# Remote-controlled tracked slope mower

**Who needs it and why**
- Council crews and contractors cut road banks, dams and ditches too steep to walk or ride on safely.
- The operator stands clear and steers by radio.

**Targets**
- 600 machines a year; a middle-priced professional product.
- Drives and parks on 45 degree banks.
- Travels at 2.5 km/h or more.
- Cuts at least 480 mm wide, with the height set by radio from 40 to 100 mm.
- Works all day away from mains power.
- At most 1,000 mm wide, 950 mm long and 600 mm high when closed, and 150 kg.

**Safety**
- Blades stop within 3 s of the stop button or loss of radio.
- Stones stay under the machine at every cutting height; the thrown-object test of ISO 5395 is our guide.

**Conditions**
- Rain, wet grass and dust.
- Knocks of 3 g from kerbs and ramps.

**Must fit**
- Our 24 V charger, which ends in an IEC 60320 C13 connector.
- A bought 2.4 GHz handset, used up to 100 m away.
- Trailer straps 25 mm wide, at the four corners.

**Maker**
- A farm and garden machinery firm with machining, sheet-metal, welding, press, coating and assembly shops, and outside suppliers of castings, forgings, plastics, rubber, electronics, engines, motors and hydraulics.

**Design reasoning**

**What a 45 degree bank asks**

The bank sets the drive. At the 150 kg limit the slope pulls with 150 × 9.81 × sin 45° = 1,040 N. I add a tenth of the equal normal force for rolling, which makes 1,144 N. The track's cords run at a radius of 86 mm on the sprocket, so each side needs 1,144 / 2 × 0.086 = 49 N m. I choose a bought 24 V, 600 W brushless gearmotor with a 32:1 reduction, rated at 52 N m and 98 N m at peak. At 94 rpm, nine pegs on a 60 mm pitch move the track 540 mm a turn, or 3.0 km/h. The 4 N m spring brake on the motor holds 128 N m at the sprocket against the 45 N m that parking needs, and it closes when current fails.

**Petrol for the blades, electricity for the tracks**

An all-battery machine is quiet and simple. But cutting takes about 3 kW, and a 12 V, 12 Ah lead-acid battery gives 144 Wh for 3.9 kg, so one hour's cutting needs 81 kg. Lithium saves mass, but it costs more and still needs a charge where there is no mains. Hydrostatic track drives would add pumps, hoses and oil. I therefore let a 224 cc vertical-shaft engine turn the cutter directly and belt a 1 kW generator beside it. Two batteries in series take the peaks.

The engine could stay fixed, with a belt to a rising deck, but that belt would have to follow 90 mm of lift. I mount the engine on the deck and lift both. There is no separate spindle and no clutch. The price is that the blades turn whenever the engine runs, and that the crankshaft's own bearings take the blows, which the engine's supplier must still allow.

**Lifting engine and deck together**

I allow 55 kg for the lifted mass. It hangs on four 100 mm arms, on two cross shafts kept in step by a tie rod. In any attitude the arms need at most 55 × 9.81 × 0.1 = 54 N m. A 1,500 N push rod with 70 mm of stroke works on a 79.5 mm crank. Its worst lever is 59 mm, at the lowest cut, and gives 88 N m there. The arms swing 27 degrees each way and the deck moves 45 mm each way, so the cut runs from 30 to 120 mm. The rod's largest torque, 1,500 × 0.0795 = 119 N m, gives a nominal shear of at most 76 MPa in the shaft, where it steps down from 22 to 20 mm at the arms. A 3 g knock asks 3 × 54 = 162 N m: 103 MPa there, and up to 162 / 0.059 = 2.7 kN on the rod. The rod must be rated to hold that, and the step's notch, bending and fatigue are to be worked out. The rod's screw locks itself and its end switches stop it. Nothing reports the height in between, so the operator judges it by eye.

The rising deck also decides where the track is driven. A sprocket down at the idlers' height would put its gearbox through the deck's side. I raise its axis to 280 mm, and the motor another 56 mm, so the gearbox stays about 24 mm above the raised deck where the two overlap.

**A cutter that meets stones**

A rigid bar blade is cheaper, but it passes every stone's blow to the crankshaft. I use a 380 mm disc with two swinging blades. Their tips run at a radius of 266 mm, so the cut is 532 mm. The blades step down below their bolts, which keeps bolt heads out of the grass. Each blade pulls with about 4.25 kN at 3,000 rpm. Two arc-shaped windows lighten the disc square to the blades, so a full web carries that pull.

The deck is 3 mm steel. Its skirts and two rolled baffles form a steel ring that reaches at least 5 mm below the blades. Rubber fingers close front and rear and hang 28 mm below the cut. The whole guard rises and sinks with the blades.

**Carrying the tracks outside the body**

A welded tube frame with loose covers would work, but it takes more parts. Two 4 mm side walls serve as both frame and skin. Each track runs round a folded 80 × 60 mm beam with three wheels, held 45 mm outside the wall by two box-tube arms. If the machine lands on one arm at 3 g, that is 4.4 kN acting 85 mm from the wall. I don't leave this to a flat plate: a rail on top of the arms and a post lead it up to a cross tube between the walls.

The front idler slides forward 12 mm as the track stretches, and back 36 mm to take the track off.

**What 600 a year pays for**

Press tools don't pay at this volume, so body, deck and levers are laser-cut, folded or rolled, and welded. Tabs and flanges stop short of each other's bends. The 3,600 wheels a year justify a foundry pattern: grey iron, with an 8 mm web and 2 degrees of draft, turned on tread and bearing seats. The sprockets are ductile iron, because their pegs take shocks. The controller's case is sawn from a finned extrusion. Its ABS lid is the one injection moulding, since it has to seal eight power posts and a plug.

Tracks, gearmotors, engine, generator, push rod, batteries, radio, bearings and gas struts are bought.

**Stopping, and the wiring**

The stop button opens a rail that feeds the contactor, the motor brakes and a solenoid. The solenoid holds the engine's flywheel brake off through a Bowden cable. Lost radio, a blown fuse or a broken wire also releases it, and the engine's spring then kills the ignition and brakes the disc.

A mains lead fits the charging inlet too. I use one pin and the earth pin, with a 250 V fuse and a 600 V diode, so no battery voltage stands on the pins. The aerial sits on top of the steel ledge.

Leads to the deck hang in a sideways bow behind the engine and pass clips before they reach their units, so the lift bends a free length of cable and not a terminal.

**Building and servicing it**

The frame is welded and coated first. Then come inserts, wheels, gearmotors, tracks, push rod, controller, ledge, batteries and hood. The deck is built up on the bench, all but the tail pipe, and raised from below. Flared seats catch its shaft ends, and the housings are screwed from outside. Snap-on 2 mm shims take up the spread of the welded frame. For service the hood opens on gas struts, and the batteries come out with the ledge in place.

**Check against the brief**

- Slope: the brakes meet it. The drive isn't shown to: a straight climb uses 49 of 52 N m, but the tenth for rolling is a guess. It must be measured, and the reduction raised if it's higher; turns on the bank draw on the 98 N m peak and are to be tested. Stability is not met yet, and is to be tested too. I estimate that it tips backward at about 48 degrees, so the margin is thin. The controller ramps the tracks over 1.5 s, because an abrupt start or stop near 45 degrees can turn it over. The stop button shuts the spring brakes without that ramp. The rear idlers must therefore move back into the 95 mm of length still free, and the brakes must close more gently. How far and how gently is to be worked out, and also whether the track, which then wraps less of the sprocket, can jump its pegs. Grip depends on the lugs biting, since 45 degrees needs a friction of 1. I must prove that on wet grass, with the machine roped; if it slips, the tracks need steel studs and the same trial again. The engine's oil supply at that angle needs its supplier's word.
- Speed: met, 3.0 km/h against 2.5.
- Cut: met, 532 mm wide against 480, and 30 to 120 mm high against 40 to 100. The tracks run 179 mm outside the cut on each side, so it can't trim along a wall.
- A day without mains: to be tested, with refuelling. Both motors at rated load draw 58 A and the generator gives 36 A, so the batteries limit a long full climb to half an hour at best. If a day's mean draw tops 36 A, the generator must grow.
- Size: met, 890 mm wide, 514 mm high, and about 855 mm long with the tail pipe furthest forward, within 1,000, 600 and 950.
- Mass: to be weighed. I plan for 135 kg, but a rough sum of the pieces comes to 148 kg, which leaves little below the limit for the longer tracks and their beams. If they exceed it, wheels and plates must be lightened.
- Blade stop: to be tested. An 8 N m brake alone would need 0.09 × 314 / 8 = 3.5 s. Three seconds needs 9.4 N m, and I can't count on the engine's drag for the rest. The engine therefore comes with a 12 N m brake, which takes 0.09 × 314 / 12 = 2.4 s and leaves 0.6 s for radio and solenoid. Its stiffer spring must still yield to the solenoid's 70 N, or the engine won't start; that needs the engine supplier's word.
- Thrown stones, weather, 3 g knocks and 100 m of radio range: to be tested. At the highest cut, 120 mm, the fingers end 92 mm above the ground and the steel skirts 107 mm; if stones pass there, the frame needs curtains all round.
- Charger: its connector fits; that it uses the same two pins is to be checked. What a mains lead does to electronics and frame before the fuse blows must be worked out. Straps: at 25 mm they fit the brackets' 50 mm openings at all four corners; a pull test is to follow.
- Price: not costed.

The model below doesn't have the longer tracks and the gentler spring brakes yet. They, the supplier's word on the solenoid's pull, the trial of the grip and every other open point above hold up its release.

design.py (build123d, millimetres) builds the pieces and their assembly, and ends with product, the parts list, where each made piece names the folder of its shop programs. Its other words: bodies: what moves as one, the first standing still; joins: how the copies of a body hold; joints: a tree, each at 0 in the pose drawn; stops: copies that meet at the end of a range; loops: pins that close a linkage; couples: gears, screws, belts and cables; rolls: how it runs on the floor; cables: drawn only; order: each copy with the way it comes from, and how far; show: about six seconds of the product at work; along: threaded on before the wire is fixed; yearly: how many are made in a year; spec: the ratings, loads, sizes and flows of such a product; drives: what moves each axis; tools: tool points with their payload; unit: two parts of one bought reducer or screw. Part 1 of 4:

FILE: design.py
"""Remote-controlled tracked hybrid mower. x to the right, y forward from the rear panel, z up from the floor."""

import math

from build123d import *


# ---- Body
HALF = 300  # outside of the side walls
WALL = 4
INSIDE = HALF - WALL
PANEL = 2  # folded panels, and their bend radius
SKIN = 1.5  # hood and inserts
ARCH_Y, ARCH_Z, ARCH_R = 424, -136, 650
ARCH_W = 32
ARCH_FOOT = (112, 414)
ARCH_KINK, ARCH_END = -25.7, 20  # degrees from the crown
CHEEK_X = HALF - ARCH_W
CHEEK_R = 618
REAR_LOW, REAR_TOP = 190, 412
NOSE = [(648, 474), (762, 419), (822, 335), (822, 216)]
SKIRT = [(760, 216), (700, 125), (620, 125), (585, 78), (440, 78), (410, 122), (360, 122), (330, 78), (148, 78), (60, REAR_LOW)]  # below the track's top run
WINDOW_R = 620
WINDOW_FROM, WINDOW_TO = -23.7, 27.7
WINDOW_SILL = [(705, 365), (675, 343), (630, 340), (606, 350), (300, 336), (135, 322), (100, 372)]
INSERT_EDGE = [(740, 366), (740, 350), (715, 346), (680, 334), (470, 334), (445, 322), (415, 322), (390, 329), (300, 327), (130, 314), (90, 373)]
INSERT_LAP = 8
SILL_SCREWS = [(432, 332), (731, 358)]
INSERT_FIELD = (345, 455)  # one hole of the insert's grid
INSERT_SKEW = 12
LASH_Y, LASH_TOP = (70, 778), 350
LASH_L, LASH_H, LASH_OUT = 54, 40, 12
LAMP_X, LAMP_Z, LAMP_NECK = 190, 275, 20
EXHAUST_X, EXHAUST_Z, EXHAUST_SLOT = 97, 340, (60, 268, 90)  # the slot's width, its foot, and its length up the slope
FRAME_TUBE, CROSS_TUBE, RAIL_Y = (40, 25, 3), (288, 255), (150, 630)  # the frame that ties the track beams together
ACCESS_HOLE = 18

# ---- Ledge
LEDGE_TOP, LEDGE_LIP, LEDGE_DEEP, LEDGE_NOSE = 435, 381, 95, 20
LEDGE_RIM = 14
LIP_SCREW_X, LIP_SCREW_Z = 204, 386
TAB_SCREW_X, TAB_SCREW_Z, TAB_T = 250, 417, 6
KEEPER_HALF, KEEPER_L = 260, 29
FITTING_Y = 40
AERIAL_X, STOP_X, START_X, SOCKET_X = 22, 100, 178, 250
SOCKET_Y, SOCKET_SCREWS, SOCKET_CUT = 45, 40, (20, 27.5)  # IEC 60320 C14
BUTTON_HOLE = 22.3  # IEC 60947-5-1
GUARD_FLOOR, STOP_TRAVEL, START_TRAVEL, BUTTON_DEEP = 2, 5, 3, 30
FUSE_X, FUSE_Z, FUSE_SCREWS = 215, 358, 110

# ---- Hood
HOOD_R, HOOD_HALF, HOOD_NARROW = 645, 266, 257
HOOD_REAR, HOOD_NOTCH, HOOD_FLAT, HOOD_FRONT = -338, -243, 192, 212  # along the skin, from the crown
VENT, VENT_STEP, VENT_FIRST, VENT_ROWS = 13.5, 14, -298, 35
LATCH_S, LATCH_L, LATCH_W, LATCH_X, LATCH_STUDS = -290, 112, 30, -25, 96
LATCH_BODY = (78, 20)
BUMPER_X, BUMPER_H, BUMPER_BACK, KEEPER_GAP = 228, 15, 41, 16
CAM_DEEP = SKIN + KEEPER_GAP + PANEL
RIB_X, RIB_R = 244, 627
SPINE_R, SPINE_STEP = 637, -13  # from this angle on the spine clears the raised engine
ROD_S, ROD_R, ROD_D = -233, 634, 8
HINGE_S, HINGE_R = 205, 632
STRUT_FOOT = (150, 412)
STRUT_S, STRUT_R, STRUT_X = 45, 612, 256.5
STRUT_L, STRUT_STROKE, STRUT_TUBE = 465, 200, 230

# ---- Running gear
TRACK_X, TRACK_W, TRACK_PITCHES = 385, 120, 30
BELT, TREAD, CORD = 10, 16, 6  # carcass, outer lugs, and the cords above the inner face
GROOVE_W, GROOVE_DEEP = 22, 3
TRACK_PHASE = 20  # of the first lug, from the rear idler
TRACK_SEAMS, SEAM_AT, SEAM = (9, 24), 26, 1.2  # the lugs next to the mould's joints, how far from them, and the ridge
DRIVE_LUG_IN, DRIVE_LUG_OUT, DRIVE_LUG_H = 13, 29, 17
WHEEL_R, WHEEL_W, WHEEL_RIM, WHEEL_WEB, WEB_FILLET = 70, 22, 9, 8, 3.5
HUB_D, HUB_W, HUB_BORE = 56, 40, 36
AXLE_Z = WHEEL_R + BELT + TREAD
WHEEL_Y = (86, 385, 676)
BEARING_BORE, BEARING_D, BEARING_W = 20, 42, 12  # 6004
BEAM_W, BEAM_LOW, BEAM_TOP, BEAM_REAR, BEAM_FRONT = 80, 72, 132, 60, 704
BEAM_SLOT = 40
BEAM_INSIDE = BEAM_W - 2 * WALL
TENSION_IN, TENSION_OUT = 36, 12  # the front idler goes back to take the track off, and forward as it stretches
FORK_PLAY = 0.6  # taken up as the axle bolt draws the beam's cheeks in
SPACER_D, SPACER_L, SPACER_SEAT = 26, (BEAM_INSIDE - FORK_PLAY) / 2, HUB_W / 2 + 0.2  # two meet in a wheel, so the bolt doesn't load the bearings
BEAM_ARM_Y, BEAM_ARM_Z, BEAM_ARM = (225, 515), 102, (60, 35, 3)
BEAM_ARM_L = TRACK_X - BEAM_W / 2 - HALF
RAIL_Z = BEAM_ARM_Z + BEAM_ARM[1] / 2 + FRAME_TUBE[1] / 2
POST_LOW, POST_TOP = RAIL_Z + FRAME_TUBE[1] / 2, CROSS_TUBE[1] + FRAME_TUBE[0] / 2
TENSION_Y, TENSION_Z, TENSION_T, TENSION_L = 508, 143, 6, 100
YOKE_BACK, YOKE_T, YOKE_W, YOKE_LOW, YOKE_TOP = 88, 8, 56, 20, BEAM_TOP - WALL - AXLE_Z - 0.2
DRIVE_Y, DRIVE_Z, MOTOR_RISE = 224, 280, 56
SPROCKET_R, SPROCKET_W, PEGS, PEG_D, PEG_R, PEG_L = 80, 16, 9, 20, 67, 52
SPROCKET_HUB, SPROCKET_L, SPROCKET_RIM, KEY_L = 46, 58, 27, 50
SHAFT_D, KEY_W, KEY_H, KEY_IN, KEY_OUT = 25, 8, 7, 4, 3.3  # DIN 6885
OUTPUT_END = TRACK_X - INSIDE + SPROCKET_L / 2 - 1
GEARBOX_R, SNOUT_R, GEARBOX_PROUD = 58, 34, 7
GEARBOX_BOLTS = [(36, -32), (-36, -32), (24, -58), (-24, -58)]
GEARBOX_DEEP, MOTOR_D, MOTOR_L, BRAKE_D, BRAKE_L, GEAR_RATIO = 55, 110, 130, 87, 34, 32
DRAFT, LEAD_IN = 2, 0.5  # of the castings, and the chamfer of bores

# ---- Lift
LIFT_Y, LIFT_Z, HOUSING_BOLTS = (120, 745), 257, 56
ARM_L, LEVER_T, LUG_T = 100, 10, 8  # the deck rises and sinks by 45
CRANK_L, CRANK_LEAN, TIE_DROP = 79.5, 12, 40  # with ANCHOR, the push rod's end switches open at the ends of the lift
HOUSING_T, BUSH_D, BUSH_FLANGE, SHIM_T = 10, 23, 1.5, 2
PAD_T, PAD_SCREWS = 5, [(60, -57), (60, -89)]  # the housings' seats, and the rear screws, inside the track's loop
HOUSING_SCREWS = [(i * HOUSING_BOLTS / 2, 0) for i in (-1, 1)]
HOUSING_FACE = INSIDE - PAD_T - HOUSING_T
JOURNAL_D, CROSS_D, CROSS_HALF = 20, 22, 294
ARM_X = HOUSING_FACE - BUSH_FLANGE - 0.25 - SHIM_T - LEVER_T  # inner face of the arms
LUG_X = ARM_X - 0.5 - LUG_T
LUG_Y = [y - ARM_L for y in LIFT_Y]
PIN_D, PIN_BUSH, EYE_R = 10, 12, 12
ANCHOR, ANCHOR_BACK = (520.5, 330), 284
PUSH_X, PUSH_SHUT, PUSH_STROKE = -253, 175, 70
CLEVIS_W, CLEVIS_SLOT, CLEVIS_PIN = 24.4, LEVER_T + 0.4, 25
LEVER_X = PUSH_X - LEVER_T / 2  # outer face of anchor plate, bell crank and tie lever

# ---- Deck and cutter
DECK_T, DECK_HALF, DECK_TOP, DECK_LOW, DECK_REAR = 3, 277, 163, 62, 14
DECK_FRONT = 722
DECK_UNDER = DECK_TOP - DECK_T
FLAP_T, FLAP_H, FLAP_FINGERS, FLAP_SLIT = 3, 116, 11, 3
STRIP_H, FLAP_SCREW_STEP, FLAP_SCREW_DOWN = 30, 129, 11
FLAP_SCREWS = [k * FLAP_SCREW_STEP for k in range(-2, 3)]
ENGINE_Y = 425
ENGINE_CIRCLE, ENGINE_PILOT = 203, 70
ENGINE_BOLTS = [(ENGINE_CIRCLE / 2 * math.cos(math.radians(a)), ENGINE_CIRCLE / 2 * math.sin(math.radians(a))) for a in (90, 210, 330)]
BAFFLE_R, BAFFLE_H, BAFFLE_HALF = 276, 90, 70  # with the skirts they close a ring to 5 below the cut
GENERATOR_X, GENERATOR_BOLT, GENERATOR_HUB = 187, 34, 30
GENERATOR_IN, GENERATOR_OUT = 20, 13  # to lay the belt on, and to take up its stretch; ISO 155
GENERATOR_SHAFT, GENERATOR_KEY, GENERATOR_KEY_OUT = 15, 5, 2.3  # DIN 6885
GENERATOR_BOLTS = [(i * GENERATOR_BOLT, j * GENERATOR_BOLT) for i in (-1, 1) for j in (-1, 1)]
PULLEY_TOP, PULLEY_L, PULLEY_RIM = 155, 24, 16
ENGINE_PITCH_D, GENERATOR_PITCH_D, ENGINE_V_ANGLE, GENERATOR_V_ANGLE = 112, 63, 38, 34  # ISO 4183: the narrower groove on pulleys up to 80
V_DATUM, V_H, V_ABOVE, V_DEEP = 8.5, 8, 2, 11  # ISO 4183 section SPZ, for the XPZ belt
PULLEY_LOW = PULLEY_TOP - PULLEY_L
V_Z = PULLEY_LOW + PULLEY_RIM / 2
GUARD_FROM, GUARD_TO, GUARD_HALF, GUARD_DEEP, GUARD_EAR = -68, 246, 68, 41, 25
GUARD_SCREWS = [(x, j * (GUARD_HALF + 17)) for x in (-54, 215) for j in (-1, 1)]
DISC_D, DISC_T, DISC_Z, DISC_CIRCLE, DISC_PILOT = 380, 5, 92, 72, 35
DISC_WINDOW, DISC_WINDOW_R, DISC_WINDOW_ARC, CRANK_KEY = 100, 120, 68, 27  # the key's middle lies so far below the crankshaft's shoulder
BLADE_HUB_D, BLADE_HUB_FLANGE, BLADE_HUB_T, BLADE_HUB_SPIGOT = 45, 90, 12, 3.5
BLADE_HUB_L = PULLEY_LOW - DISC_Z - DISC_T
PLATE_T = 8  # pressure plate and sprocket washers
PIVOT_R, BLADE_L, BLADE_W, BLADE_T, CUT_HEIGHT = 165, 100, 50, 4, 75
WING_FROM, WING_TO, WING_L, WING_ANGLE, EDGE_FROM, EDGE_ANGLE = 55, 89, 23, 28, 50, 30
WING_KNEE = BLADE_W / 2 + 2 + 3 * BLADE_T * math.tan(math.radians(WING_ANGLE / 2))
D_NECK, D_FLAT, D_NECK_L, D_JOURNAL, D_JOURNAL_L, D_FLANGE, D_FLANGE_T = 18, 7.5, 3.5, 22, 4.5, 34, 2.5
BLADE_WASHER = (10.5, 28, 4)  # DIN 6340
STEP_FROM, STEP_ANGLE, STEP_H = 24, 30, DISC_Z - (D_JOURNAL_L + BLADE_T) / 2 - CUT_HEIGHT  # a blade steps down, so every bolt runs above the cut
SERVO_X, SERVO_Y, SERVO_UP, SERVO_FOOT, HORN_L = -170, 600, 45, 30, 22  # throttle
SERVO_SCREWS = [(a, b) for a in (-34.85, 14.65) for b in (-5, 5)]  # standard servo, 49.5 x 10
SERVO_BOLTS = [(-18, -30), (-18, 10)]
SHEATH_STOP, SHEATH_BUSH = (-18, -HORN_L, SERVO_UP + 40), 6  # where a Bowden cable's sheath ends
THROTTLE, CLUTCH = (-150, 130, 110), (-100, 115, 175)  # the pivots of the throttle's and the flywheel brake's levers
ENGINE_STOPS = [(x - 4, y - HORN_L, z + 31) for x, y, z in (THROTTLE, CLUTCH)]  # the sheaths' ends above those levers
SOLENOID_X, SOLENOID_Y, SOLENOID_UP, SOLENOID_D, SOLENOID_L, SOLENOID_STROKE = -55, 688, 28, 44, 95, 16
SOLENOID_BRACKET, SOLENOID_STUDS, PLUNGER_D, PLUNGER_OUT = (70, 56, 48), [(-35, j * 19) for j in (-1, 1)], 12, 44
PIPE_D, PIPE_WALL, PIPE_FROM, PIPE_TO, PIPE_MITRE, PIPE_SCREW, STUB_L = 25, 1.5, 647, 825, 25, 15, 25

# ---- Electrics, all
TRAY_LEFT, TRAY_RIGHT, TRAY_LOW, TRAY_FRONT, TRAY_LIP, TRAY_CHEEK = -74, 242, 222, 104, 26, 90
TRAY_TOP = TRAY_LOW + PANEL
BATTERY, BATTERY_Y, BATTERY_GAP, CLAMP_X = (151, 98, 95), 51, 6, (TRAY_LEFT + TRAY_RIGHT) / 2
CLAMP_BOLTS, CLAMP_L, CLAMP_Z = (-28, 28), 170, TRAY_TOP + BATTERY[2]
STUD_HOLE = 7  # passes a weld stud's collar
CONTACTOR, STARTER_RELAY, RELAY_STUDS = (120, 369), (165, 335), 60
BRANCH_Y, BRANCH_Z, BRANCH_HOLDER, BRANCH_REACH = 75, (338, 368, 398), (26, 24, 13), 22
RECEIVER_STUD, RECEIVER_BOX, RECEIVER_REACH = (-55, 392), (40, 26, 14), 30
CASE_X, CASE_Z, CASE_W, CASE_H, CASE_LEG = -160, 313, 166, 190, 12
FIN_TIP, FIN_STEP, CASE_SHOULDER, CASE_BACK, CASE_FLOOR = 8, 12, 12, 18, 24
CASE_STUDS = [(i * (CASE_W - CASE_LEG) / 2, j * 89) for i in (-1, 1) for j in (-1, 1)]
BOARD_GAP, BOARD_W, BOARD_H, BOARD_T = 3, 140, 150, 1.6
BOARD_SCREWS = [(0, -70), (0, 8), *[(i * x, y) for i in (-1, 1) for x, y in ((65, -70), (65, 14), (4 * FIN_STEP, 58))]]
THERMAL_PAD, THERMAL_Y = (126, 48), -32
LID_ROOM, LID_CORNER, LID_WALL, LID_FLANGE, LID_DRAFT = (BOARD_W + 3, BOARD_H + 3, 27), 3, 2.5, (CASE_W, 164), 1
LID_SCREWS = [(i * 79, y) for i in (-1, 1) for y in (-68, 0, 68)]
GASKET_W, GASKET_T, LID_STOP = 4, 2, 1.4  # the lid's feet squeeze the foam by 30 %
BRIDGE_STEP, PHASE_Y = 18.5, -33
BRIDGE_X = [k * BRIDGE_STEP for k in (3, 2, 1)]
TERMINALS = {**{f"left {p}": (x, PHASE_Y) for p, x in zip("UVW", BRIDGE_X)}, **{f"right {p}": (-x, PHASE_Y) for p, x in zip("UVW", BRIDGE_X)}, "minus": (0, PHASE_Y), "plus": (0, -7)}
POST_D, POST_H, LUG_REACH, LUG_H, LUG_PALM = 10.5, 30, 12, 24, 1.5
GROMMET_HOLE, GROMMET_BORE, GROMMET_PANEL = 14, 10, 1.5
HEADER_Y, HEADER_BASE, HEADER_SHROUD, HEADER_OUT, PLUG_H, PLUG_SKIRT = 58, (77, 30), (62, 24), 18, 32, 14
HEADER_PITCH, HEADER_HOLE, POST_PITCH, POST_HOLE = 4, 1.7, 4.435, 1.85
HEADER_PINS = [(HEADER_PITCH * (k - (count - 1) / 2), HEADER_Y + HEADER_PITCH * row) for row, count in ((-1, 12), (0, 11), (1, 12)) for k in range(count)]
HEADER_H = LID_STOP + LID_ROOM[2] - BOARD_GAP - BOARD_T  # its seal bears under the lid
LEFT_CLIP_Y, RIGHT_CLIP_Y, CLIP_Z, FRONT_CLIP, DECK_CLIP_X, DECK_CLIP_Y = 375, (370, 560), 285, (150, 250), (231, 156, 16, -124), 250
DECK_LEAD_BOW = (-80, -20, 50, 55)  # how far each lead hangs aside of its clip on the deck
DECK_STUD_HOLES = [*[(x, DECK_CLIP_Y) for x in DECK_CLIP_X], *[(STARTER_RELAY[0] + s * RELAY_STUDS / 2, STARTER_RELAY[1]) for s in (-1, 1)], *[(SOLENOID_X + x, SOLENOID_Y + y) for x, y in SOLENOID_STUDS]]

UP = (Align.CENTER, Align.CENTER, Align.MIN)
DOWN = (Align.CENTER, Align.CENTER, Align.MAX)
CLEAR = {3: 3.4, 4: 4.5, 5: 5.5, 6: 6.6, 8: 9, 10: 11}  # ISO 273
CLINCH = {4: (5.4, 7.9, 2), 5: (6.4, 8.7, 2), 6: (8.7, 11, 4)}  # shank, body, height


# ---- Geometry
def polar(r, degrees, centre=(0, 0)):
    return (centre[0] + r * math.cos(math.radians(degrees)), centre[1] + r * math.sin(math.radians(degrees)))


def arch(r, degrees):
    """(y, z) on a circle about the arches' centre, so many degrees ahead of the crown."""
    return polar(r, 90 - degrees, (ARCH_Y, ARCH_Z))


def hood_angle(s):
    return math.degrees(s / HOOD_R)


def hood_plane(x, s, r=HOOD_R):
    """Touches the hood at s along its skin: x across, y forward, z outward."""
    a = s / HOOD_R
    return Plane((x, *arch(r, hood_angle(s))), x_dir=(1, 0, 0), z_dir=(0, math.sin(a), math.cos(a)))


def heading(a, b):
    return math.degrees(math.atan2(b[1] - a[1], b[0] - a[0]))


def folded(corners, t, r):
    """Section of folded sheet: corners run along one face, with the metal on their left; a third number is a bend's own inner radius."""
    points = [Vector(c[0], c[1]) for c in corners]
    ways = [(b - a).normalized() for a, b in zip(points, points[1:])]
    left = [Vector(-w.Y, w.X) for w in ways]
    edges = [Edge.make_line(p, p + n * t) for p, n in ((points[0], left[0]), (points[-1], left[-1]))]
    for depth in (0, t):
        start = points[0] + left[0] * depth
        for k in range(1, len(points) - 1):
            turn = math.atan2(ways[k - 1].cross(ways[k]).Z, ways[k - 1].dot(ways[k]))
            radius = (corners[k][2] if len(corners[k]) > 2 else r) + t * (turn > 0)
            back = radius * math.tan(abs(turn) / 2)
            centre = points[k] - ways[k - 1] * back + left[k - 1] * math.copysign(radius, turn)
            a, b = points[k] - ways[k - 1] * back + left[k - 1] * depth, points[k] + ways[k] * back + left[k] * depth
            edges += [Edge.make_line(start, a), Edge.make_three_point_arc(a, centre + (points[k] - centre).normalized() * (a - centre).length, b)]
            start = b
        edges.append(Edge.make_line(start, points[-1] + left[-1] * depth))
    return Face(Wire(edges))


def loop(circles, more=0):
    """Edges of a band drawn taut, anticlockwise, round circles (centre, radius): a run, then the arc on the next circle."""
    circles = [(c, r + more) for c, r in circles]
    pairs = list(zip(circles, circles[1:] + circles[:1]))
    normals = [heading(a, b) - math.degrees(math.acos((ra - rb) / math.dist(a, b))) for (a, ra), (b, rb) in pairs]
    edges = []
    for ((a, ra), (b, rb)), n, after in zip(pairs, normals, normals[1:] + normals[:1]):
        edges.append(Edge.make_line(polar(ra, n, a), polar(rb, n, b)))
        edges.append(Edge.make_three_point_arc(polar(rb, n, b), polar(rb, n + (after - n) % 360 / 2, b), polar(rb, after, b)))
    return edges


def hull(circles, more=0):
    return Face(Wire(loop(circles, more)))


def sector(inner, outer, start, end):
    """A band between two circles about the arches' centre."""
    rims = [Edge.make_three_point_arc(arch(r, start), arch(r, (start + end) / 2), arch(r, end)) for r in (inner, outer)]
    return Face(Wire([*rims, *(Edge.make_line(arch(inner, a), arch(outer, a)) for a in (start, end))]))


def along_track(distance):
    """The point on the track's inner face, and the way it runs, at a distance measured along the cords."""
    distance %= TRACK_L
    for edge in TRACK_CORDS:
        if distance <= edge.length:
            way = edge.tangent_at(distance / edge.length)
            return edge.position_at(distance / edge.length) + Vector(-way.Y, way.X) * CORD, way
        distance -= edge.length


HINGE = arch(HINGE_R, hood_angle(HINGE_S))
STRUT_HEAD = arch(STRUT_R, hood_angle(STRUT_S))
STRUT_SHUT = math.dist(STRUT_FOOT, STRUT_HEAD)
HOOD_OPEN = math.degrees(math.acos((math.dist(HINGE, STRUT_FOOT) ** 2 + math.dist(HINGE, STRUT_HEAD) ** 2 - STRUT_L**2) / (2 * math.dist(HINGE, STRUT_FOOT) * math.dist(HINGE, STRUT_HEAD)))) - (heading(HINGE, STRUT_FOOT) - heading(HINGE, STRUT_HEAD)) % 360
INSERT_SCREWS = [arch(WINDOW_R - 4, -12.5), arch(WINDOW_R - 4, 11.6), *SILL_SCREWS]
KEEPER = hood_plane(0, LATCH_S, HOOD_R - SKIN - KEEPER_GAP)  # upper face of the ledge's return flange
TRACK_WHEELS = [((WHEEL_Y[0], AXLE_Z), WHEEL_R), ((WHEEL_Y[2], AXLE_Z), WHEEL_R), ((DRIVE_Y, DRIVE_Z), SPROCKET_R)]
TRACK_CORDS = loop(TRACK_WHEELS, CORD)
TRACK_L = sum(e.length for e in TRACK_CORDS)
TRACK_PITCH = TRACK_L / TRACK_PITCHES
PEG_SEAT = along_track(TRACK_PHASE + (round((sum(e.length for e in TRACK_CORDS[:3]) + TRACK_CORDS[3].length / 2 - TRACK_PHASE) / TRACK_PITCH - 0.5) + 0.5) * TRACK_PITCH)[0]
PEG_ANGLE = heading((DRIVE_Y, DRIVE_Z), (PEG_SEAT.X, PEG_SEAT.Y))
CRANK_PIN = polar(CRANK_L, 90 + CRANK_LEAN, (LIFT_Y[1], LIFT_Z))
PUSH_NOW = math.dist(ANCHOR, CRANK_PIN)
PUSH_RANGE = [PUSH_SHUT - PUSH_NOW, PUSH_SHUT + PUSH_STROKE - PUSH_NOW]


# ---- Welded frame
def make_side_wall():
    motor = (DRIVE_Y, DRIVE_Z + MOTOR_RISE)
    with BuildPart() as wall:
        with BuildSketch() as outline:
            with BuildLine():
                Polyline(arch(ARCH_R, ARCH_END), *NOSE[1:], *SKIRT, (0, REAR_LOW), (0, LEDGE_TOP - PANEL), (LEDGE_DEEP - 7, LEDGE_TOP - PANEL), (LEDGE_DEEP - 3, LEDGE_TOP - 6), (LEDGE_DEEP - 3, ARCH_FOOT[1]), ARCH_FOOT, arch(ARCH_R, ARCH_KINK))
                ThreePointArc(arch(ARCH_R, ARCH_KINK), arch(ARCH_R, 0), arch(ARCH_R, ARCH_END))
            make_face()
            fillet(outline.vertices().sort_by_distance((0, LEDGE_TOP, 0))[0], LEDGE_NOSE - PANEL)
            with BuildLine():  # window for the insert
                Polyline(arch(WINDOW_R, WINDOW_TO), *WINDOW_SILL, arch(WINDOW_R, WINDOW_FROM))
                ThreePointArc(arch(WINDOW_R, WINDOW_FROM), arch(WINDOW_R, 0), arch(WINDOW_R, WINDOW_TO))
            make_face(mode=Mode.SUBTRACT)
            with Locations(*INSERT_SCREWS):
                Circle(7)
            with Locations(motor):
                Circle(GEARBOX_R + 1, mode=Mode.SUBTRACT)
            with Locations((DRIVE_Y, DRIVE_Z)):
                Circle(SNOUT_R + 0.2, mode=Mode.SUBTRACT)  # pilot for the gearbox
        extrude(amount=WALL)
        with Locations(*[(y + a, z + b) for y, z, holes in ((DRIVE_Y, DRIVE_Z, GEARBOX_BOLTS), (LIFT_Y[0], LIFT_Z, PAD_SCREWS), (LIFT_Y[1], LIFT_Z, HOUSING_SCREWS)) for a, b in holes]):
            Hole(CLEAR[8] / 2)
        with Locations(*[(y, LIFT_Z) for y in LIFT_Y], CRANK_PIN):
            Hole(ACCESS_HOLE / 2)
        with Locations(*INSERT_SCREWS):
            Hole(CLEAR[4] / 2)
    return wall.part


def box_tube(section, length, vent=False):
    wide, high, wall = section
    with BuildPart() as tube:
        with BuildSketch():
            RectangleRounded(wide, high, 2 * wall)
            RectangleRounded(wide - 2 * wall, high - 2 * wall, wall, mode=Mode.SUBTRACT)
        extrude(amount=length)
        if vent:
            with Locations(Plane.XZ.offset(high / 2) * Location((0, length / 2))):
                Hole(2.5, wall)  # where both ends are welded shut
    return tube.part


def make_cross_tube():
    return box_tube(FRAME_TUBE, 2 * INSIDE, vent=True)


def make_frame_post():
    return box_tube(FRAME_TUBE, POST_TOP - POST_LOW)


def make_side_rail():
    return box_tube(FRAME_TUBE, RAIL_Y[1] - RAIL_Y[0])


def make_anchor_plate():
    front, low = CROSS_TUBE[0] + FRAME_TUBE[1] / 2, POST_TOP - FRAME_TUBE[0]
    with BuildPart() as arm:  # carries the push rod's thrust to the cross tube, whose corner it saddles
        with BuildSketch():
            Polygon((ANCHOR_BACK, POST_TOP), (front, POST_TOP), (front, low), (front + 15, low), polar(EYE_R, -69, ANCHOR), polar(EYE_R, 101, ANCHOR), (ANCHOR_BACK, POST_TOP + 20), align=None)
            with Locations(ANCHOR):
                Circle(EYE_R)
        extrude(amount=LEVER_T)
        with Locations((*ANCHOR, LEVER_T)):
            CounterSinkHole(PIN_BUSH / 2, PIN_BUSH / 2 + LEAD_IN, counter_sink_angle=90)
    return arm.part


def make_arch_strip():
    start, end = ARCH_KINK + 1, ARCH_END - 1  # the rolled part
    crown = arch(ARCH_R / math.cos(math.radians((end - start) / 2)), (start + end) / 2)
    corners = [arch(ARCH_R / math.cos(math.radians(1)), ARCH_END), (*crown, ARCH_R - PANEL), arch(ARCH_R / math.cos(math.radians(1)), ARCH_KINK), ARCH_FOOT]
    with BuildPart() as strip:
        with BuildSketch():
            add(folded(corners, PANEL, PANEL))
        extrude(amount=ARCH_W - WALL)
    return strip.part


def make_arch_cheek():
    with BuildPart() as cheek:
        with BuildSketch():
            add(sector(CHEEK_R, ARCH_R - PANEL, ARCH_KINK + 0.4, ARCH_END - 0.3))
            add(hull([(STRUT_FOOT, 10), (arch(CHEEK_R + 11, ARCH_KINK + 2), 14)]))
        extrude(amount=WALL)
        with Locations(HINGE):
            Hole(6.2 / 2)
        with Locations(STRUT_FOOT):
            Hole(5.1 / 2)
    return cheek.part


def make_rear_panel():
    with BuildPart() as panel:
        with BuildSketch(Plane.YZ):
            add(folded([(20, REAR_TOP), (0, REAR_TOP), (0, REAR_LOW)], PANEL, PANEL))
        extrude(amount=INSIDE, both=True)
        with BuildSketch(Plane.XZ):
            with Locations((-LIP_SCREW_X, LIP_SCREW_Z), (LIP_SCREW_X, LIP_SCREW_Z)):
                Circle(CLINCH[4][0] / 2)
            with Locations((FUSE_X, FUSE_Z)), GridLocations(FUSE_SCREWS, 0, 2, 1):
                Circle(CLEAR[4] / 2)
        extrude(amount=-PANEL, mode=Mode.SUBTRACT)
    return panel.part


def make_front_cover():
    (rear, top), (front, low) = NOSE[0], NOSE[-1]
    with BuildPart() as cover:
        with BuildSketch(Plane.YZ):
            add(folded([(front - 22, low), *NOSE[::-1], (rear - 8, top - 16)], PANEL, PANEL))
        extrude(amount=INSIDE, both=True)
        with BuildSketch(Plane.XZ.offset(-front)), Locations((0, LAMP_Z)):
            with GridLocations(2 * LAMP_X, 0, 2, 1):
                Circle(LAMP_NECK / 2 + 0.25)
            with Locations((-54, 0)), GridLocations(18, 0, 9, 1):
                SlotOverall(70, 8, rotation=90)  # cooling air
        extrude(amount=PANEL, mode=Mode.SUBTRACT)
        wide, foot, reach = EXHAUST_SLOT  # the tail pipe rises and sinks in it
        upright, slope = Plane((EXHAUST_X, *NOSE[2]), x_dir=(1, 0, 0), z_dir=(0, -1, 0)), Plane((EXHAUST_X, *NOSE[2]), x_dir=(1, 0, 0), z_dir=(0, *polar(1, heading(NOSE[1], NOSE[2]) - 90)))
        for face, way, long in ((upright, -1, NOSE[2][1] - foot), (slope, 1, reach)):
            with BuildSketch(face) as half:
                with Locations((0, way * (long - 3) / 2)):
                    Rectangle(wide, long + 3)
                fillet(half.vertices().group_by(Axis.Y)[0 if way < 0 else -1], 12)
            extrude(amount=2 * PANEL, both=True, mode=Mode.SUBTRACT)
    return cover.part


def make_battery_tray():
    corner, cheek, lip = 2 * PANEL + 1, TRAY_LOW + TRAY_CHEEK, TRAY_LOW + TRAY_LIP
    with BuildPart() as tray:  # its cheeks are gussets on the rear panel, and the batteries' end stops
        with BuildSketch(Plane.XZ.offset(-PANEL)):
            add(folded([(TRAY_LEFT, cheek), (TRAY_LEFT, TRAY_LOW), (TRAY_RIGHT, TRAY_LOW), (TRAY_RIGHT, cheek)], PANEL, PANEL))
        extrude(amount=PANEL + corner - TRAY_FRONT)
        with BuildSketch(Plane.YZ):
            Polygon((PANEL + 15, cheek), (TRAY_FRONT - corner, lip), (TRAY_FRONT - corner, cheek), align=None)
        extrude(amount=INSIDE, both=True, mode=Mode.SUBTRACT)
        with BuildSketch(Plane.YZ.offset(TRAY_LEFT + corner)):
            add(folded([(PANEL, TRAY_LOW), (TRAY_FRONT, TRAY_LOW), (TRAY_FRONT, lip)], PANEL, PANEL))
        extrude(amount=TRAY_RIGHT - TRAY_LEFT - 2 * corner)
        with Locations(*[(CLAMP_X, BATTERY_Y + y, TRAY_TOP) for y in CLAMP_BOLTS]):
            Hole(CLEAR[6] / 2)
    return tray.part


def make_lashing_bracket():
    with BuildPart() as bracket:
        with BuildSketch(Plane.XZ):
            add(folded([(LASH_L / 2, 0), (LASH_L / 2, LASH_OUT), (-LASH_L / 2, LASH_OUT), (-LASH_L / 2, 0)], PANEL, PANEL))
        extrude(amount=LASH_H)
        with BuildSketch():
            with Locations((0, -13)):
                Circle(3.5)
            with Locations((0, -31)):
                SlotOverall(20, 7)
        extrude(amount=LASH_OUT, mode=Mode.SUBTRACT)
    return bracket.part


def make_ledge_tab():
    with BuildPart() as tab:
        with BuildSketch() as outline:
            with Locations((-12, 0)):
                Rectangle(INSIDE - TAB_SCREW_X + 12, 22, align=(Align.MIN, Align.CENTER))
            fillet(outline.vertices().group_by(Axis.X)[0], 5)
        extrude(amount=TAB_T)
        Hole(5 / 2)
    return tab.part


def make_track_beam():
    half = BEAM_W / 2
    rear, middle, front = WHEEL_Y
    with BuildPart() as beam:
        with BuildSketch(Plane.XZ.offset(-BEAM_FRONT)):
            add(folded([(half, BEAM_LOW), (half, BEAM_TOP), (-half, BEAM_TOP), (-half, BEAM_LOW)], WALL, WALL))
        extrude(amount=BEAM_FRONT - BEAM_REAR)
        with BuildSketch(Plane.XY.offset(BEAM_TOP)):
            for start, end in ((0, rear + 68), (middle - 68, middle + 68), (TENSION_Y + 30, BEAM_FRONT + 20)):
                with Locations((0, (start + end) / 2)):
                    RectangleRounded(BEAM_SLOT, end - start, 3)
        extrude(amount=-WALL, mode=Mode.SUBTRACT)
        with BuildSketch(Plane.YZ):
            with Locations((rear, AXLE_Z), (middle, AXLE_Z)):
                Circle(CLEAR[10] / 2)
            with Locations((front + (TENSION_OUT - TENSION_IN) / 2, AXLE_Z)):
                SlotCenterToCenter(TENSION_IN + TENSION_OUT, CLEAR[10])
            for y, way in ((BEAM_REAR, 1), (BEAM_FRONT, -1)):
                with Locations((y, BEAM_LOW)):
                    Rectangle(17, 17, rotation=45 * way)
        extrude(amount=half, both=True, mode=Mode.SUBTRACT)
    return beam.part


def make_beam_arm():
    return box_tube(BEAM_ARM, BEAM_ARM_L, vent=True)


def make_tension_lug():
    with BuildPart() as lug:
        with BuildSketch() as outline:
            with Locations((0, BEAM_TOP - TENSION_Z)):
                Rectangle(46, 24, align=(Align.CENTER, Align.MIN))
            fillet(outline.vertices().group_by(Axis.Y)[-1], 8)
        extrude(amount=TENSION_T)
        Hole(CLEAR[10] / 2 - 0.25)
    return lug.part


# ---- Covers
def insert_vents():
    """The hood's grid of holes, skewed, wherever it keeps clear of the window's edge, the gearbox and the screws."""
    edge = [*(arch(WINDOW_R, WINDOW_FROM + (WINDOW_TO - WINDOW_FROM) * k / 20) for k in range(21)), *WINDOW_SILL]
    rim = Wire.make_polygon(edge)
    window = Face(rim)
    grid = [polar(j * VENT_STEP, INSERT_SKEW + 90, polar(i * VENT_STEP, INSERT_SKEW, INSERT_FIELD)) for i in range(-20, 28) for j in range(-14, 4) if (i + j) % 2 == 0]
    return [p for p in grid if window.is_inside((*p, 0)) and rim.distance_to((*p, 0)) > 13 and math.dist(p, (DRIVE_Y, DRIVE_Z + MOTOR_RISE)) > GEARBOX_R + 14 and all(math.dist(p, s) > 16 for s in INSERT_SCREWS)]


def make_side_insert():
    top = WINDOW_R + INSERT_LAP
    with BuildPart() as insert:
        with BuildSketch():
            with BuildLine():
                Polyline(arch(top, WINDOW_TO + 0.7), *INSERT_EDGE, arch(top, WINDOW_FROM - 0.3))
                ThreePointArc(arch(top, WINDOW_FROM - 0.3), arch(top, 0), arch(top, WINDOW_TO + 0.7))
            make_face()
            with Locations((DRIVE_Y, DRIVE_Z + MOTOR_RISE)):
                Circle(GEARBOX_R + 3, mode=Mode.SUBTRACT)
        extrude(amount=SKIN)
        with Locations(*insert_vents()):
            Hole(VENT / 2 - 0.5)
        with Locations(*INSERT_SCREWS):
            Hole(CLEAR[4] / 2)
    return insert.part


def make_ledge():
    slope = -hood_angle(LATCH_S)
    inner = LEDGE_DEEP - PANEL
    knee = (LEDGE_DEEP, KEEPER.origin.Z - (KEEPER.origin.Y - LEDGE_DEEP) * math.tan(math.radians(slope)))
    corners = [polar(KEEPER_L, slope, knee), knee, (LEDGE_DEEP, LEDGE_TOP), (-PANEL, LEDGE_TOP, LEDGE_NOSE - PANEL), (-PANEL, LEDGE_LIP)]
    with BuildPart() as ledge:
        with BuildSketch(Plane.YZ):
            add(folded(corners, PANEL, PANEL))
        extrude(amount=HALF, both=True)
        with Locations((-HALF, inner - 1, LEDGE_TOP - 17), (HALF, inner - 1, LEDGE_TOP - 17)):
            Box(2 * (HALF - KEEPER_HALF), 40, 40, align=(Align.CENTER, Align.MIN, Align.MAX), mode=Mode.SUBTRACT)  # clears the arches
        with BuildSketch(Plane.XY.offset(LEDGE_TOP)):
            with Locations((STOP_X, FITTING_Y), (START_X, FITTING_Y)):
                Circle(BUTTON_HOLE / 2)
            with Locations((AERIAL_X, FITTING_Y)):
                Circle(6.25)
            with Locations((SOCKET_X, SOCKET_Y)):
                RectangleRounded(*SOCKET_CUT, 2)
                with GridLocations(0, SOCKET_SCREWS, 1, 2):
                    Circle(CLEAR[3] / 2)
        extrude(amount=-PANEL, mode=Mode.SUBTRACT)
        with Locations(Plane.XZ.offset(PANEL)), Locations((-LIP_SCREW_X, LIP_SCREW_Z), (LIP_SCREW_X, LIP_SCREW_Z)):
            Hole(CLEAR[4] / 2, PANEL)
        with Locations(Plane.XZ.offset(-inner)), Locations((-TAB_SCREW_X, TAB_SCREW_Z), (TAB_SCREW_X, TAB_SCREW_Z)):
            Hole(CLEAR[5] / 2, PANEL)
        with Locations(KEEPER), Locations((-BUMPER_X, -BUMPER_BACK), (BUMPER_X, -BUMPER_BACK)):
            Hole(CLEAR[4] / 2, PANEL)
    return ledge.part


def make_ledge_cheek():
    with BuildPart() as cheek:
        with BuildSketch():
            add(folded([(LEDGE_DEEP, LEDGE_TOP), (-PANEL, LEDGE_TOP), (-PANEL, LEDGE_LIP)], LEDGE_RIM, LEDGE_NOSE - LEDGE_RIM))
        extrude(amount=PANEL)
    return cheek.part


def hood_vents():
    """(x, s) of the holes: two fields, drawn in at the rear corners, round the latch, and at a triangle on the right edge."""
    spans = {0: (8, 14), 1: (9, 15), 2: (8, 14), 3: (9, 15), 4: (2, 14), 5: (1, 15), 6: (2, 16)}
    holes = []
    for row in range(VENT_ROWS):
        first, last = spans.get(row, (2 - row % 2, 17))
        holes += [(side * k * VENT_STEP, VENT_FIRST + row * VENT_STEP) for side in (-1, 1) for k in range(first, last + 1, 2) if side < 0 or k <= 12 + abs(row - 18)]
    return holes


def make_hood():
    tail = 8  # flat that the rolls leave
    start, end = hood_angle(HOOD_REAR + tail), hood_angle(HOOD_FLAT)
    crown = arch(HOOD_R / math.cos(math.radians((end - start) / 2)), (start + end) / 2)
    corners = [polar(HOOD_FRONT - HOOD_FLAT, -end, arch(HOOD_R, end)), (*crown, HOOD_R - SKIN), polar(-tail, -start, arch(HOOD_R, start))]
    with BuildPart() as hood:
        with BuildSketch(Plane.YZ):
            add(folded(corners, SKIN, SKIN))
        extrude(amount=HOOD_HALF, both=True)
        with BuildSketch(hood_plane(0, HOOD_NOTCH)), GridLocations(2 * HOOD_NARROW + 30, 0, 2, 1):
            RectangleRounded(30, 130, 5, align=(Align.CENTER, Align.MAX))
        extrude(amount=15, both=True, mode=Mode.SUBTRACT)
        with BuildSketch(hood_plane(0, LATCH_S)):
            SlotOverall(LATCH_BODY[0] + 0.6, LATCH_BODY[1] + 0.6)
            with GridLocations(LATCH_STUDS, 0, 2, 1):
                Circle(CLEAR[4] / 2)
        extrude(amount=5, both=True, mode=Mode.SUBTRACT)
        with Locations(*[hood_plane(x, s) for x, s in hood_vents()]):
            Cylinder(VENT / 2, 6, mode=Mode.SUBTRACT)
    return hood.part


def make_hood_rib():
    with BuildPart() as rib:
        with BuildSketch():
            add(sector(RIB_R, HOOD_R - SKIN, hood_angle(HOOD_NOTCH), hood_angle(HOOD_FLAT)))
            add(hull([(HINGE, 10), (arch(HINGE_R, hood_angle(HOOD_FLAT - 15)), 9)]))
            add(hull([(STRUT_HEAD, 9), (arch(RIB_R + 1, hood_angle(STRUT_S)), 14)]))
        extrude(amount=WALL)
        with Locations(HINGE, arch(ROD_R, hood_angle(ROD_S))):
            Hole(ROD_D / 2 + 0.15)
        with Locations(STRUT_HEAD):
            Hole(5.1 / 2)
    return rib.part


def make_hood_spine():
    with BuildPart() as spine:
        with BuildSketch():
            add(sector(SPINE_R, HOOD_R - SKIN, SPINE_STEP, hood_angle(HOOD_FLAT)))
            add(sector(RIB_R, HOOD_R - SKIN, hood_angle(HOOD_NOTCH), SPINE_STEP))
        extrude(amount=WALL)
        with Locations(arch(ROD_R, hood_angle(ROD_S))):
            Hole(ROD_D / 2 + 0.15)
    return spine.part


def make_hood_rod():
    with BuildPart() as rod:
        Cylinder(ROD_D / 2, 2 * (RIB_X + WALL))
    return rod.part


# ---- Running gear
def make_track():
    tread = [[(8, -13), (14, -17), (16, -31), (36, -31), (42, -13), (60, -5), (60, 23), (42, 22), (24, 15), (11, 10), (8, 2)],
             [(13, -9), (20, -11), (22, -23), (31, -23), (34, -5), (59, 5), (59, 15), (43, 12), (26, 5), (15, 1), (13, -2)]]
    with BuildPart() as outer:
        for height, outline in zip((BELT - 5, BELT + TREAD), tread):
            with BuildSketch(Plane.XY.offset(height)):
                Polygon(*outline, align=None)
        loft(ruled=True)
    with BuildPart() as inner:
        with BuildSketch(Plane.YZ.offset(DRIVE_LUG_IN)):
            Polygon((-15, 1), (-6, -DRIVE_LUG_H), (6, -DRIVE_LUG_H), (15, 1), align=None)
        extrude(amount=DRIVE_LUG_OUT - DRIVE_LUG_IN)
    with BuildPart() as seam:
        with BuildSketch(Plane.XZ.offset(-SEAM_AT)):
            with Locations((0, BELT)):
                Rectangle(TRACK_W, 2 * SEAM)
            with Locations((0, BELT + GROOVE_DEEP)), GridLocations((TRACK_W + GROOVE_W) / 2, 0, 2, 1):
                Rectangle((TRACK_W - GROOVE_W) / 2, 2 * SEAM)
        extrude(amount=SEAM / 2, both=True)
    seats = [Plane((0, p.X, p.Y), x_dir=(-1, 0, 0), z_dir=(0, way.Y, -way.X)) for p, way in (along_track(TRACK_PHASE + k * TRACK_PITCH) for k in range(TRACK_PITCHES))]
    with BuildPart() as track:
        with BuildSketch(Plane.YZ):
            add(hull(TRACK_WHEELS, BELT))
            add(hull(TRACK_WHEELS), mode=Mode.SUBTRACT)
        extrude(amount=TRACK_W / 2, both=True)
        with BuildSketch(Plane.YZ.offset(GROOVE_W / 2), Plane.YZ.offset(-TRACK_W / 2)):
            add(hull(TRACK_WHEELS, BELT + GROOVE_DEEP))
            add(hull(TRACK_WHEELS, BELT), mode=Mode.SUBTRACT)
        extrude(amount=(TRACK_W - GROOVE_W) / 2)
        with Locations(*seats):
            add([lug for row in (outer.part, inner.part) for lug in (row, row.mirror(Plane.YZ))])
        with Locations(*[seats[k] for k in TRACK_SEAMS]):
            add(seam.part)
        split(bisect_by=Plane.XY)
    return track.part


def wheel_section(radius, width, rim, hub, length):
    """Half a cast wheel's section (r, z), from the middle plane up: rim, web and hub, with draft."""
    lean = math.tan(math.radians(DRAFT))
    rise, boss = (width - WHEEL_WEB) / 2, (length - WHEEL_WEB) / 2
    return [(radius - rim + lean * rise, width / 2), (radius - rim, WHEEL_WEB / 2), (hub / 2 + lean * boss, WHEEL_WEB / 2), (hub / 2, length / 2)]


def make_wheel():
    seat, floor = BEARING_D / 2 - 0.01, HUB_W / 2 - BEARING_W
    with BuildPart() as wheel:
        with BuildSketch(Plane.XZ) as section:
            Polygon((WHEEL_R, 0), (WHEEL_R, WHEEL_W / 2 - 2), (WHEEL_R - 2, WHEEL_W / 2), *wheel_section(WHEEL_R, WHEEL_W, WHEEL_RIM, HUB_D, HUB_W),
                    (seat + 0.8, HUB_W / 2), (seat, HUB_W / 2 - 0.8), (seat, floor), (HUB_BORE / 2, floor), (HUB_BORE / 2, 0), align=None)
            fillet([v for v in section.vertices() if abs(v.Y - WHEEL_WEB / 2) < 0.01], WEB_FILLET)
            mirror(about=Plane.XZ)
        revolve(axis=Axis.Z)
    return wheel.part


def make_axle_spacer():
    with BuildPart() as spacer:  # a bearing's seat and its collar
        Cylinder(BEARING_BORE / 2 - 0.01, SPACER_L, align=UP)
        Cylinder(SPACER_D / 2, SPACER_L - SPACER_SEAT, align=UP)
        ends = spacer.edges().filter_by(GeomType.CIRCLE).group_by(Axis.Z)
        chamfer(ends[0] + ends[-1], 1)
        Hole(10.5 / 2)
    return spacer.part


def make_yoke_leg():
    with BuildPart() as leg:  # its top edge bears under the beam
        with BuildSketch() as outline:
            Polygon((YOKE_T - YOKE_BACK, -YOKE_LOW), (YOKE_LOW, -YOKE_LOW), (YOKE_LOW, YOKE_TOP), (YOKE_T - YOKE_BACK, YOKE_TOP), align=None)
            fillet(outline.vertices().group_by(Axis.X)[-1], 8)
        extrude(amount=WALL)
        Hole(SPACER_D / 2 + 0.2)
    return leg.part


def make_yoke_back():
    with BuildPart() as back:  # the beam's slot guides its tongue, which the tension screw pushes
        with BuildSketch() as outline:
            with Locations((0, -YOKE_LOW)):
                Rectangle(YOKE_W, YOKE_LOW + YOKE_TOP, align=(Align.CENTER, Align.MIN))
            Rectangle(BEAM_SLOT - 1.5, TENSION_Z - AXLE_Z + 10, align=(Align.CENTER, Align.MIN))
            fillet(outline.vertices().group_by(Axis.Y)[-1], 6)
        extrude(amount=YOKE_T)
    return back.part


def keyway(bore, width, depth):
    """The slot in a hub, toward +x."""
    return Face(Wire.make_polygon([(0, -width / 2), (bore / 2 + depth, -width / 2), (bore / 2 + depth, width / 2), (0, width / 2)]))


def make_sprocket(rough=0):
    """rough: the stock on rim and hub of the casting, which has no bore yet."""
    lean, half = math.tan(math.radians(DRAFT)), SPROCKET_L / 2
    with BuildPart() as sprocket:
        with BuildSketch(Plane.XZ) as section:
            Polygon((SPROCKET_R + rough, 0), (SPROCKET_R + 0.8 * rough, SPROCKET_W / 2), *wheel_section(SPROCKET_R, SPROCKET_W, SPROCKET_RIM, SPROCKET_HUB, SPROCKET_L)[:-1],
                    (SPROCKET_HUB / 2 - lean * rough, half + rough), (0, half + rough), (0, 0), align=None)
            fillet([v for v in section.vertices() if abs(v.Y - WHEEL_WEB / 2) < 0.01], WEB_FILLET)
        revolve(axis=Axis.Z)
        with PolarLocations(PEG_R, PEGS):
            Cone(PEG_D / 2, PEG_D / 2 - lean * PEG_L / 2, PEG_L / 2, align=UP)
        fillet([e for e in sprocket.edges().filter_by(GeomType.CIRCLE) if abs(e.center().Z - SPROCKET_W / 2) < 0.01 and e.radius < PEG_D], 2)
        mirror(about=Plane.XY)
        if not rough:
            with Locations(Plane.XY.offset(half), (-Plane.XY).offset(half)):
                CounterSinkHole(SHAFT_D / 2, SHAFT_D / 2 + 0.8, counter_sink_angle=90)
            with BuildSketch():
                add(keyway(SHAFT_D, KEY_W, KEY_OUT))
            extrude(amount=half, both=True, mode=Mode.SUBTRACT)
    return sprocket.part


def make_end_plate():
    with BuildPart() as plate:  # holds a sprocket, or the disc, on its shaft
        Cylinder(24, PLATE_T, align=UP)
        Hole(10.5 / 2)
    return plate.part


# ---- Lift, all
def make_cross_shaft():
    with BuildPart() as shaft:
        Cylinder(JOURNAL_D / 2 - 0.02, 2 * CROSS_HALF)
        chamfer(shaft.edges().filter_by(GeomType.CIRCLE), 1)
        Cylinder(CROSS_D / 2, 2 * ARM_X)
    return shaft.part


def lever(bore, pin):
    """A lever about the origin, tapped M8 for a shoulder screw."""
    with BuildPart() as plate:
        with BuildSketch():
            add(hull([((0, 0), 19), (pin, 10)]))
        extrude(amount=LEVER_T)
        Hole(bore / 2 + 0.15)
        with Locations(pin):
            Hole(8 / 2)
    return plate.part


def make_lift_arm():
    return lever(JOURNAL_D, (-ARM_L, 0))

def make_bell_crank():
    pin, arm = polar(CRANK_L, 90 + CRANK_LEAN), make_tie_lever()
    with BuildPart() as crank:
        add(arm)
        with BuildSketch():
            add(hull([((0, 0), 19), (pin, EYE_R)]))
            Circle(CROSS_D / 2 + 0.15, mode=Mode.SUBTRACT)
        extrude(amount=LEVER_T)
        with Locations((*pin, LEVER_T)):
            CounterSinkHole(PIN_BUSH / 2, PIN_BUSH / 2 + LEAD_IN, counter_sink_angle=90)
    return crank.part


def make_tie_lever():
    return lever(CROSS_D, (0, -TIE_DROP))


def make_tie_rod():
    span = LIFT_Y[1] - LIFT_Y[0]
    with BuildPart() as rod:
        with BuildSketch():
            Rectangle(span, 16)
            with GridLocations(span, 0, 2, 1):
                Circle(10.5)
        extrude(amount=LUG_T)
        with Locations((-span / 2, 0, LUG_T), (span / 2, 0, LUG_T)):
            CounterSinkHole(PIN_BUSH / 2, PIN_BUSH / 2 + LEAD_IN, counter_sink_angle=90)
    return rod.part


def front_outline():
    return hull([((0, 0), 22), (HOUSING_SCREWS[0], 11)]) + hull([((0, 0), 22), (HOUSING_SCREWS[1], 11)])


def rear_outline(*more):
    return hull([((0, 0), 20), *more, *[(p, 11) for p in reversed(PAD_SCREWS)]])


def housing(outline, screws):
    with BuildPart() as plate:
        with BuildSketch():
            add(outline)
        extrude(amount=HOUSING_T)
        with Locations((0, 0, HOUSING_T)):
            CounterSinkHole(BUSH_D / 2, BUSH_D / 2 + LEAD_IN, counter_sink_angle=90)
        with Locations(*screws):
            Hole(8 / 2)
    return plate.part


def make_front_housing():
    return housing(front_outline(), HOUSING_SCREWS)


def make_rear_housing():
    return housing(rear_outline(), PAD_SCREWS)


def pad(outline, screws):
    """A housing's seat on the wall. Its flared slot catches the shaft's end as the deck is raised, and stops it at the screws' height."""
    half = JOURNAL_D / 2 + 0.3
    mouth = polar(90, -70, (half, -8))
    with BuildPart() as plate:
        with BuildSketch():
            add(outline)
            Circle(half, mode=Mode.SUBTRACT)
            Polygon((half, 0), (-half, 0), (-half, -8), (-mouth[0], mouth[1]), mouth, (half, -8), align=None, mode=Mode.SUBTRACT)
        extrude(amount=PAD_T)
        with Locations(*screws):
            Hole(CLEAR[8] / 2)
    return plate.part


def make_front_pad():
    return pad(front_outline(), HOUSING_SCREWS)


def make_housing_pad():
    return pad(rear_outline(((-21, -16), 6)), PAD_SCREWS)


# ---- Deck
def make_deck():
    corner = 2 * DECK_T + 1  # the flanges stop short of each other's bends
    lip = DECK_TOP - STRIP_H
    with BuildPart() as deck:
        with BuildSketch(Plane.XZ.offset(corner - DECK_FRONT)):
            add(folded([(DECK_HALF, DECK_LOW), (DECK_HALF, DECK_TOP), (-DECK_HALF, DECK_TOP), (-DECK_HALF, DECK_LOW)], DECK_T, DECK_T))
        extrude(amount=DECK_FRONT - DECK_REAR - 2 * corner)
        with BuildSketch(Plane.YZ):
            add(folded([(DECK_FRONT, lip), (DECK_FRONT, DECK_TOP), (DECK_REAR, DECK_TOP), (DECK_REAR, lip)], DECK_T, DECK_T))
        extrude(amount=DECK_HALF - corner, both=True)
        with BuildSketch(Plane.YZ), Locations((DECK_REAR + corner, DECK_LOW), (DECK_FRONT - corner, DECK_LOW)):
            Rectangle(22, 22, rotation=45)
        extrude(amount=DECK_HALF, both=True, mode=Mode.SUBTRACT)
        with BuildSketch(Plane.XY.offset(DECK_TOP)):
            with Locations((0, ENGINE_Y)):
                Circle(ENGINE_PILOT / 2 + 0.2)
                with Locations(*ENGINE_BOLTS):
                    Circle(CLEAR[8] / 2)
                with Locations(*GUARD_SCREWS):
                    Circle(CLINCH[5][0] / 2)
            with Locations((GENERATOR_X + (GENERATOR_OUT - GENERATOR_IN) / 2, ENGINE_Y)):
                SlotCenterToCenter(GENERATOR_IN + GENERATOR_OUT, 36)
                with Locations(*GENERATOR_BOLTS):
                    SlotCenterToCenter(GENERATOR_IN + GENERATOR_OUT, CLEAR[8])
            with Locations((SERVO_X, SERVO_Y)), Locations(*SERVO_BOLTS):
                Circle(CLEAR[5] / 2)
            with Locations(*DECK_STUD_HOLES):
                Circle(5 / 2)
        extrude(amount=-DECK_T, mode=Mode.SUBTRACT)
        with Locations(*[Plane.XZ * Location((x, DECK_TOP - FLAP_SCREW_DOWN)) for x in FLAP_SCREWS]):
            Hole(CLEAR[5] / 2)
    return deck.part


def make_deck_baffle():
    outer, skirt = BAFFLE_R + DECK_T, DECK_HALF - DECK_T
    flat = (skirt - outer * math.sin(math.radians(BAFFLE_HALF))) / math.cos(math.radians(BAFFLE_HALF))
    ends = [Plane((*polar(flat, 90 + i * (BAFFLE_HALF + 90), polar(outer, 90 + i * BAFFLE_HALF)), BAFFLE_H), x_dir=(*polar(1, i * BAFFLE_HALF), 0)) for i in (-1, 1)]
    with BuildPart() as baffle:
        with BuildSketch():
            add(folded([tuple(ends[0].origin)[:2], (0, outer / math.cos(math.radians(BAFFLE_HALF))), tuple(ends[1].origin)[:2]], DECK_T, BAFFLE_R))
        extrude(amount=BAFFLE_H)
        with Locations(*ends):
            Box(20, 10, 8, mode=Mode.SUBTRACT)  # clears the deck's bends
    return baffle.part


def make_deck_lug():
    foot = DECK_TOP - LIFT_Z
    with BuildPart() as lug:
        with BuildSketch():
            Circle(11)
            Polygon(polar(11, 183), (4, foot), (56, foot), polar(11, 26), align=None)
        extrude(amount=LUG_T)
        with Locations((0, 0, LUG_T)):
            CounterSinkHole(PIN_BUSH / 2, PIN_BUSH / 2 + LEAD_IN, counter_sink_angle=90)
    return lug.part


def make_flap():
    with BuildPart() as flap:
        with BuildSketch():
            Rectangle(2 * DECK_HALF, FLAP_H, align=(Align.CENTER, Align.MAX))
            with Locations((0, -STRIP_H)), GridLocations(2 * DECK_HALF / FLAP_FINGERS, 0, FLAP_FINGERS - 1, 1):
                Rectangle(FLAP_SLIT, FLAP_H, align=(Align.CENTER, Align.MAX), mode=Mode.SUBTRACT)
        extrude(amount=FLAP_T)
        with Locations(*[(x, -FLAP_SCREW_DOWN) for x in FLAP_SCREWS]):
            Hole(CLEAR[5] / 2)
    return flap.part


def make_flap_strip():
    with BuildPart() as strip:
        with BuildSketch():
            RectangleRounded(2 * DECK_HALF, STRIP_H, 2, align=(Align.CENTER, Align.MAX))
        extrude(amount=DECK_T)
        with Locations(*[(x, -FLAP_SCREW_DOWN) for x in FLAP_SCREWS]):
            Hole(CLEAR[5] / 2)
    return strip.part


def make_belt_guard():
    corner, ear = 2 * PANEL + 1, GUARD_HALF + GUARD_EAR
    with BuildPart() as guard:
        with BuildSketch(Plane.YZ.offset(GUARD_FROM + corner)):
            add(folded([(-ear, -PANEL), (-GUARD_HALF, -PANEL), (-GUARD_HALF, -GUARD_DEEP), (GUARD_HALF, -GUARD_DEEP), (GUARD_HALF, -PANEL), (ear, -PANEL)], PANEL, PANEL))
        extrude(amount=GUARD_TO - GUARD_FROM - 2 * corner)
        with BuildSketch(Plane.XZ):
            add(folded([(GUARD_FROM, -1), (GUARD_FROM, -GUARD_DEEP), (GUARD_TO, -GUARD_DEEP), (GUARD_TO, -1)], PANEL, PANEL))
        extrude(amount=GUARD_HALF - corner, both=True)
        Hole(BLADE_HUB_D / 2 + 4)
        with Locations(*GUARD_SCREWS):
            Hole(CLEAR[5] / 2)
    return guard.part


def make_servo_bracket():
    with BuildPart() as bracket:
        with BuildSketch(Plane.XZ.offset(-30)):
            add(folded([(-SERVO_FOOT, 0), (0, 0), (0, SERVO_UP + 40), (-SERVO_FOOT, SERVO_UP + 40)], PANEL, PANEL))
        extrude(amount=80)
        with BuildSketch(Plane.YZ), Locations((0, SERVO_UP)):
            with Locations((-10.1, 0)):
                Rectangle(41, 20.6)
            with Locations(*SERVO_SCREWS):
                Circle(CLEAR[3] / 2)
        extrude(amount=-PANEL, mode=Mode.SUBTRACT)
        with Locations(*[(x, y, PANEL) for x, y in SERVO_BOLTS]):
            Hole(CLEAR[5] / 2, PANEL)
        with Locations(SHEATH_STOP):
            Hole(SHEATH_BUSH / 2, PANEL)
    return bracket.part


def make_solenoid_bracket():
    long, wide, high = SOLENOID_BRACKET
    with BuildPart() as bracket:
        with BuildSketch(Plane.XZ):
            add(folded([(-long, high), (-long, 0), (0, 0), (0, high)], WALL, WALL))
        extrude(amount=wide / 2, both=True)
        for x, d in ((0, 20.5), (WALL - long, SHEATH_BUSH)):
            with Locations(Plane.YZ.offset(x) * Location((0, SOLENOID_UP))):
                Hole(d / 2, WALL)
        with Locations(*[(*p, WALL) for p in SOLENOID_STUDS]):
            Hole(STUD_HOLE / 2)
    return bracket.part


def make_tail_pipe():
    long = PIPE_TO - PIPE_FROM
    with BuildPart() as pipe:
        Cylinder(PIPE_D / 2, long + PIPE_D, align=UP)
        Hole(PIPE_D / 2 - PIPE_WALL)
        split(bisect_by=Plane.XY.offset(long).rotated((-PIPE_MITRE, 0, 0)), keep=Keep.BOTTOM)  # its long side keeps the rain out
        with Locations(Plane.YZ.offset(PIPE_D / 2) * Location((0, PIPE_SCREW))):
            Hole(CLEAR[5] / 2, PIPE_D / 2)
    return pipe.part


# ---- Cutter, all
def v_half(depth, angle):
    """Half the width of a V groove or belt, so far below its top."""
    return V_DATUM / 2 + (V_ABOVE - depth) * math.tan(math.radians(angle / 2))


def pulley(pitch_d, angle, bore, hub, key, key_depth):
    rim = pitch_d / 2 + V_ABOVE
    top, root = v_half(0, angle), v_half(V_DEEP, angle)
    with BuildPart() as wheel:
        Cylinder(rim, PULLEY_RIM, align=UP)
        Cylinder(hub / 2, PULLEY_L, align=UP)
        Hole(bore / 2)
        chamfer(wheel.edges().filter_by(GeomType.CIRCLE).filter_by(lambda e: abs(e.radius - bore / 2) < 0.01), 0.5)
        with BuildSketch(Plane.XZ), Locations((rim, PULLEY_RIM / 2)):
            Polygon((0, top), (-V_DEEP, root), (-V_DEEP, -root), (0, -top), align=None)
        revolve(axis=Axis.Z, mode=Mode.SUBTRACT)
        with BuildSketch():
            add(keyway(bore, key, key_depth))
        extrude(amount=PULLEY_L, mode=Mode.SUBTRACT)
    return wheel.part


def make_engine_pulley():
    return pulley(ENGINE_PITCH_D, ENGINE_V_ANGLE, SHAFT_D, BLADE_HUB_D, KEY_W, KEY_OUT)


def make_generator_pulley():
    return pulley(GENERATOR_PITCH_D, GENERATOR_V_ANGLE, GENERATOR_SHAFT, GENERATOR_HUB, GENERATOR_KEY, GENERATOR_KEY_OUT)
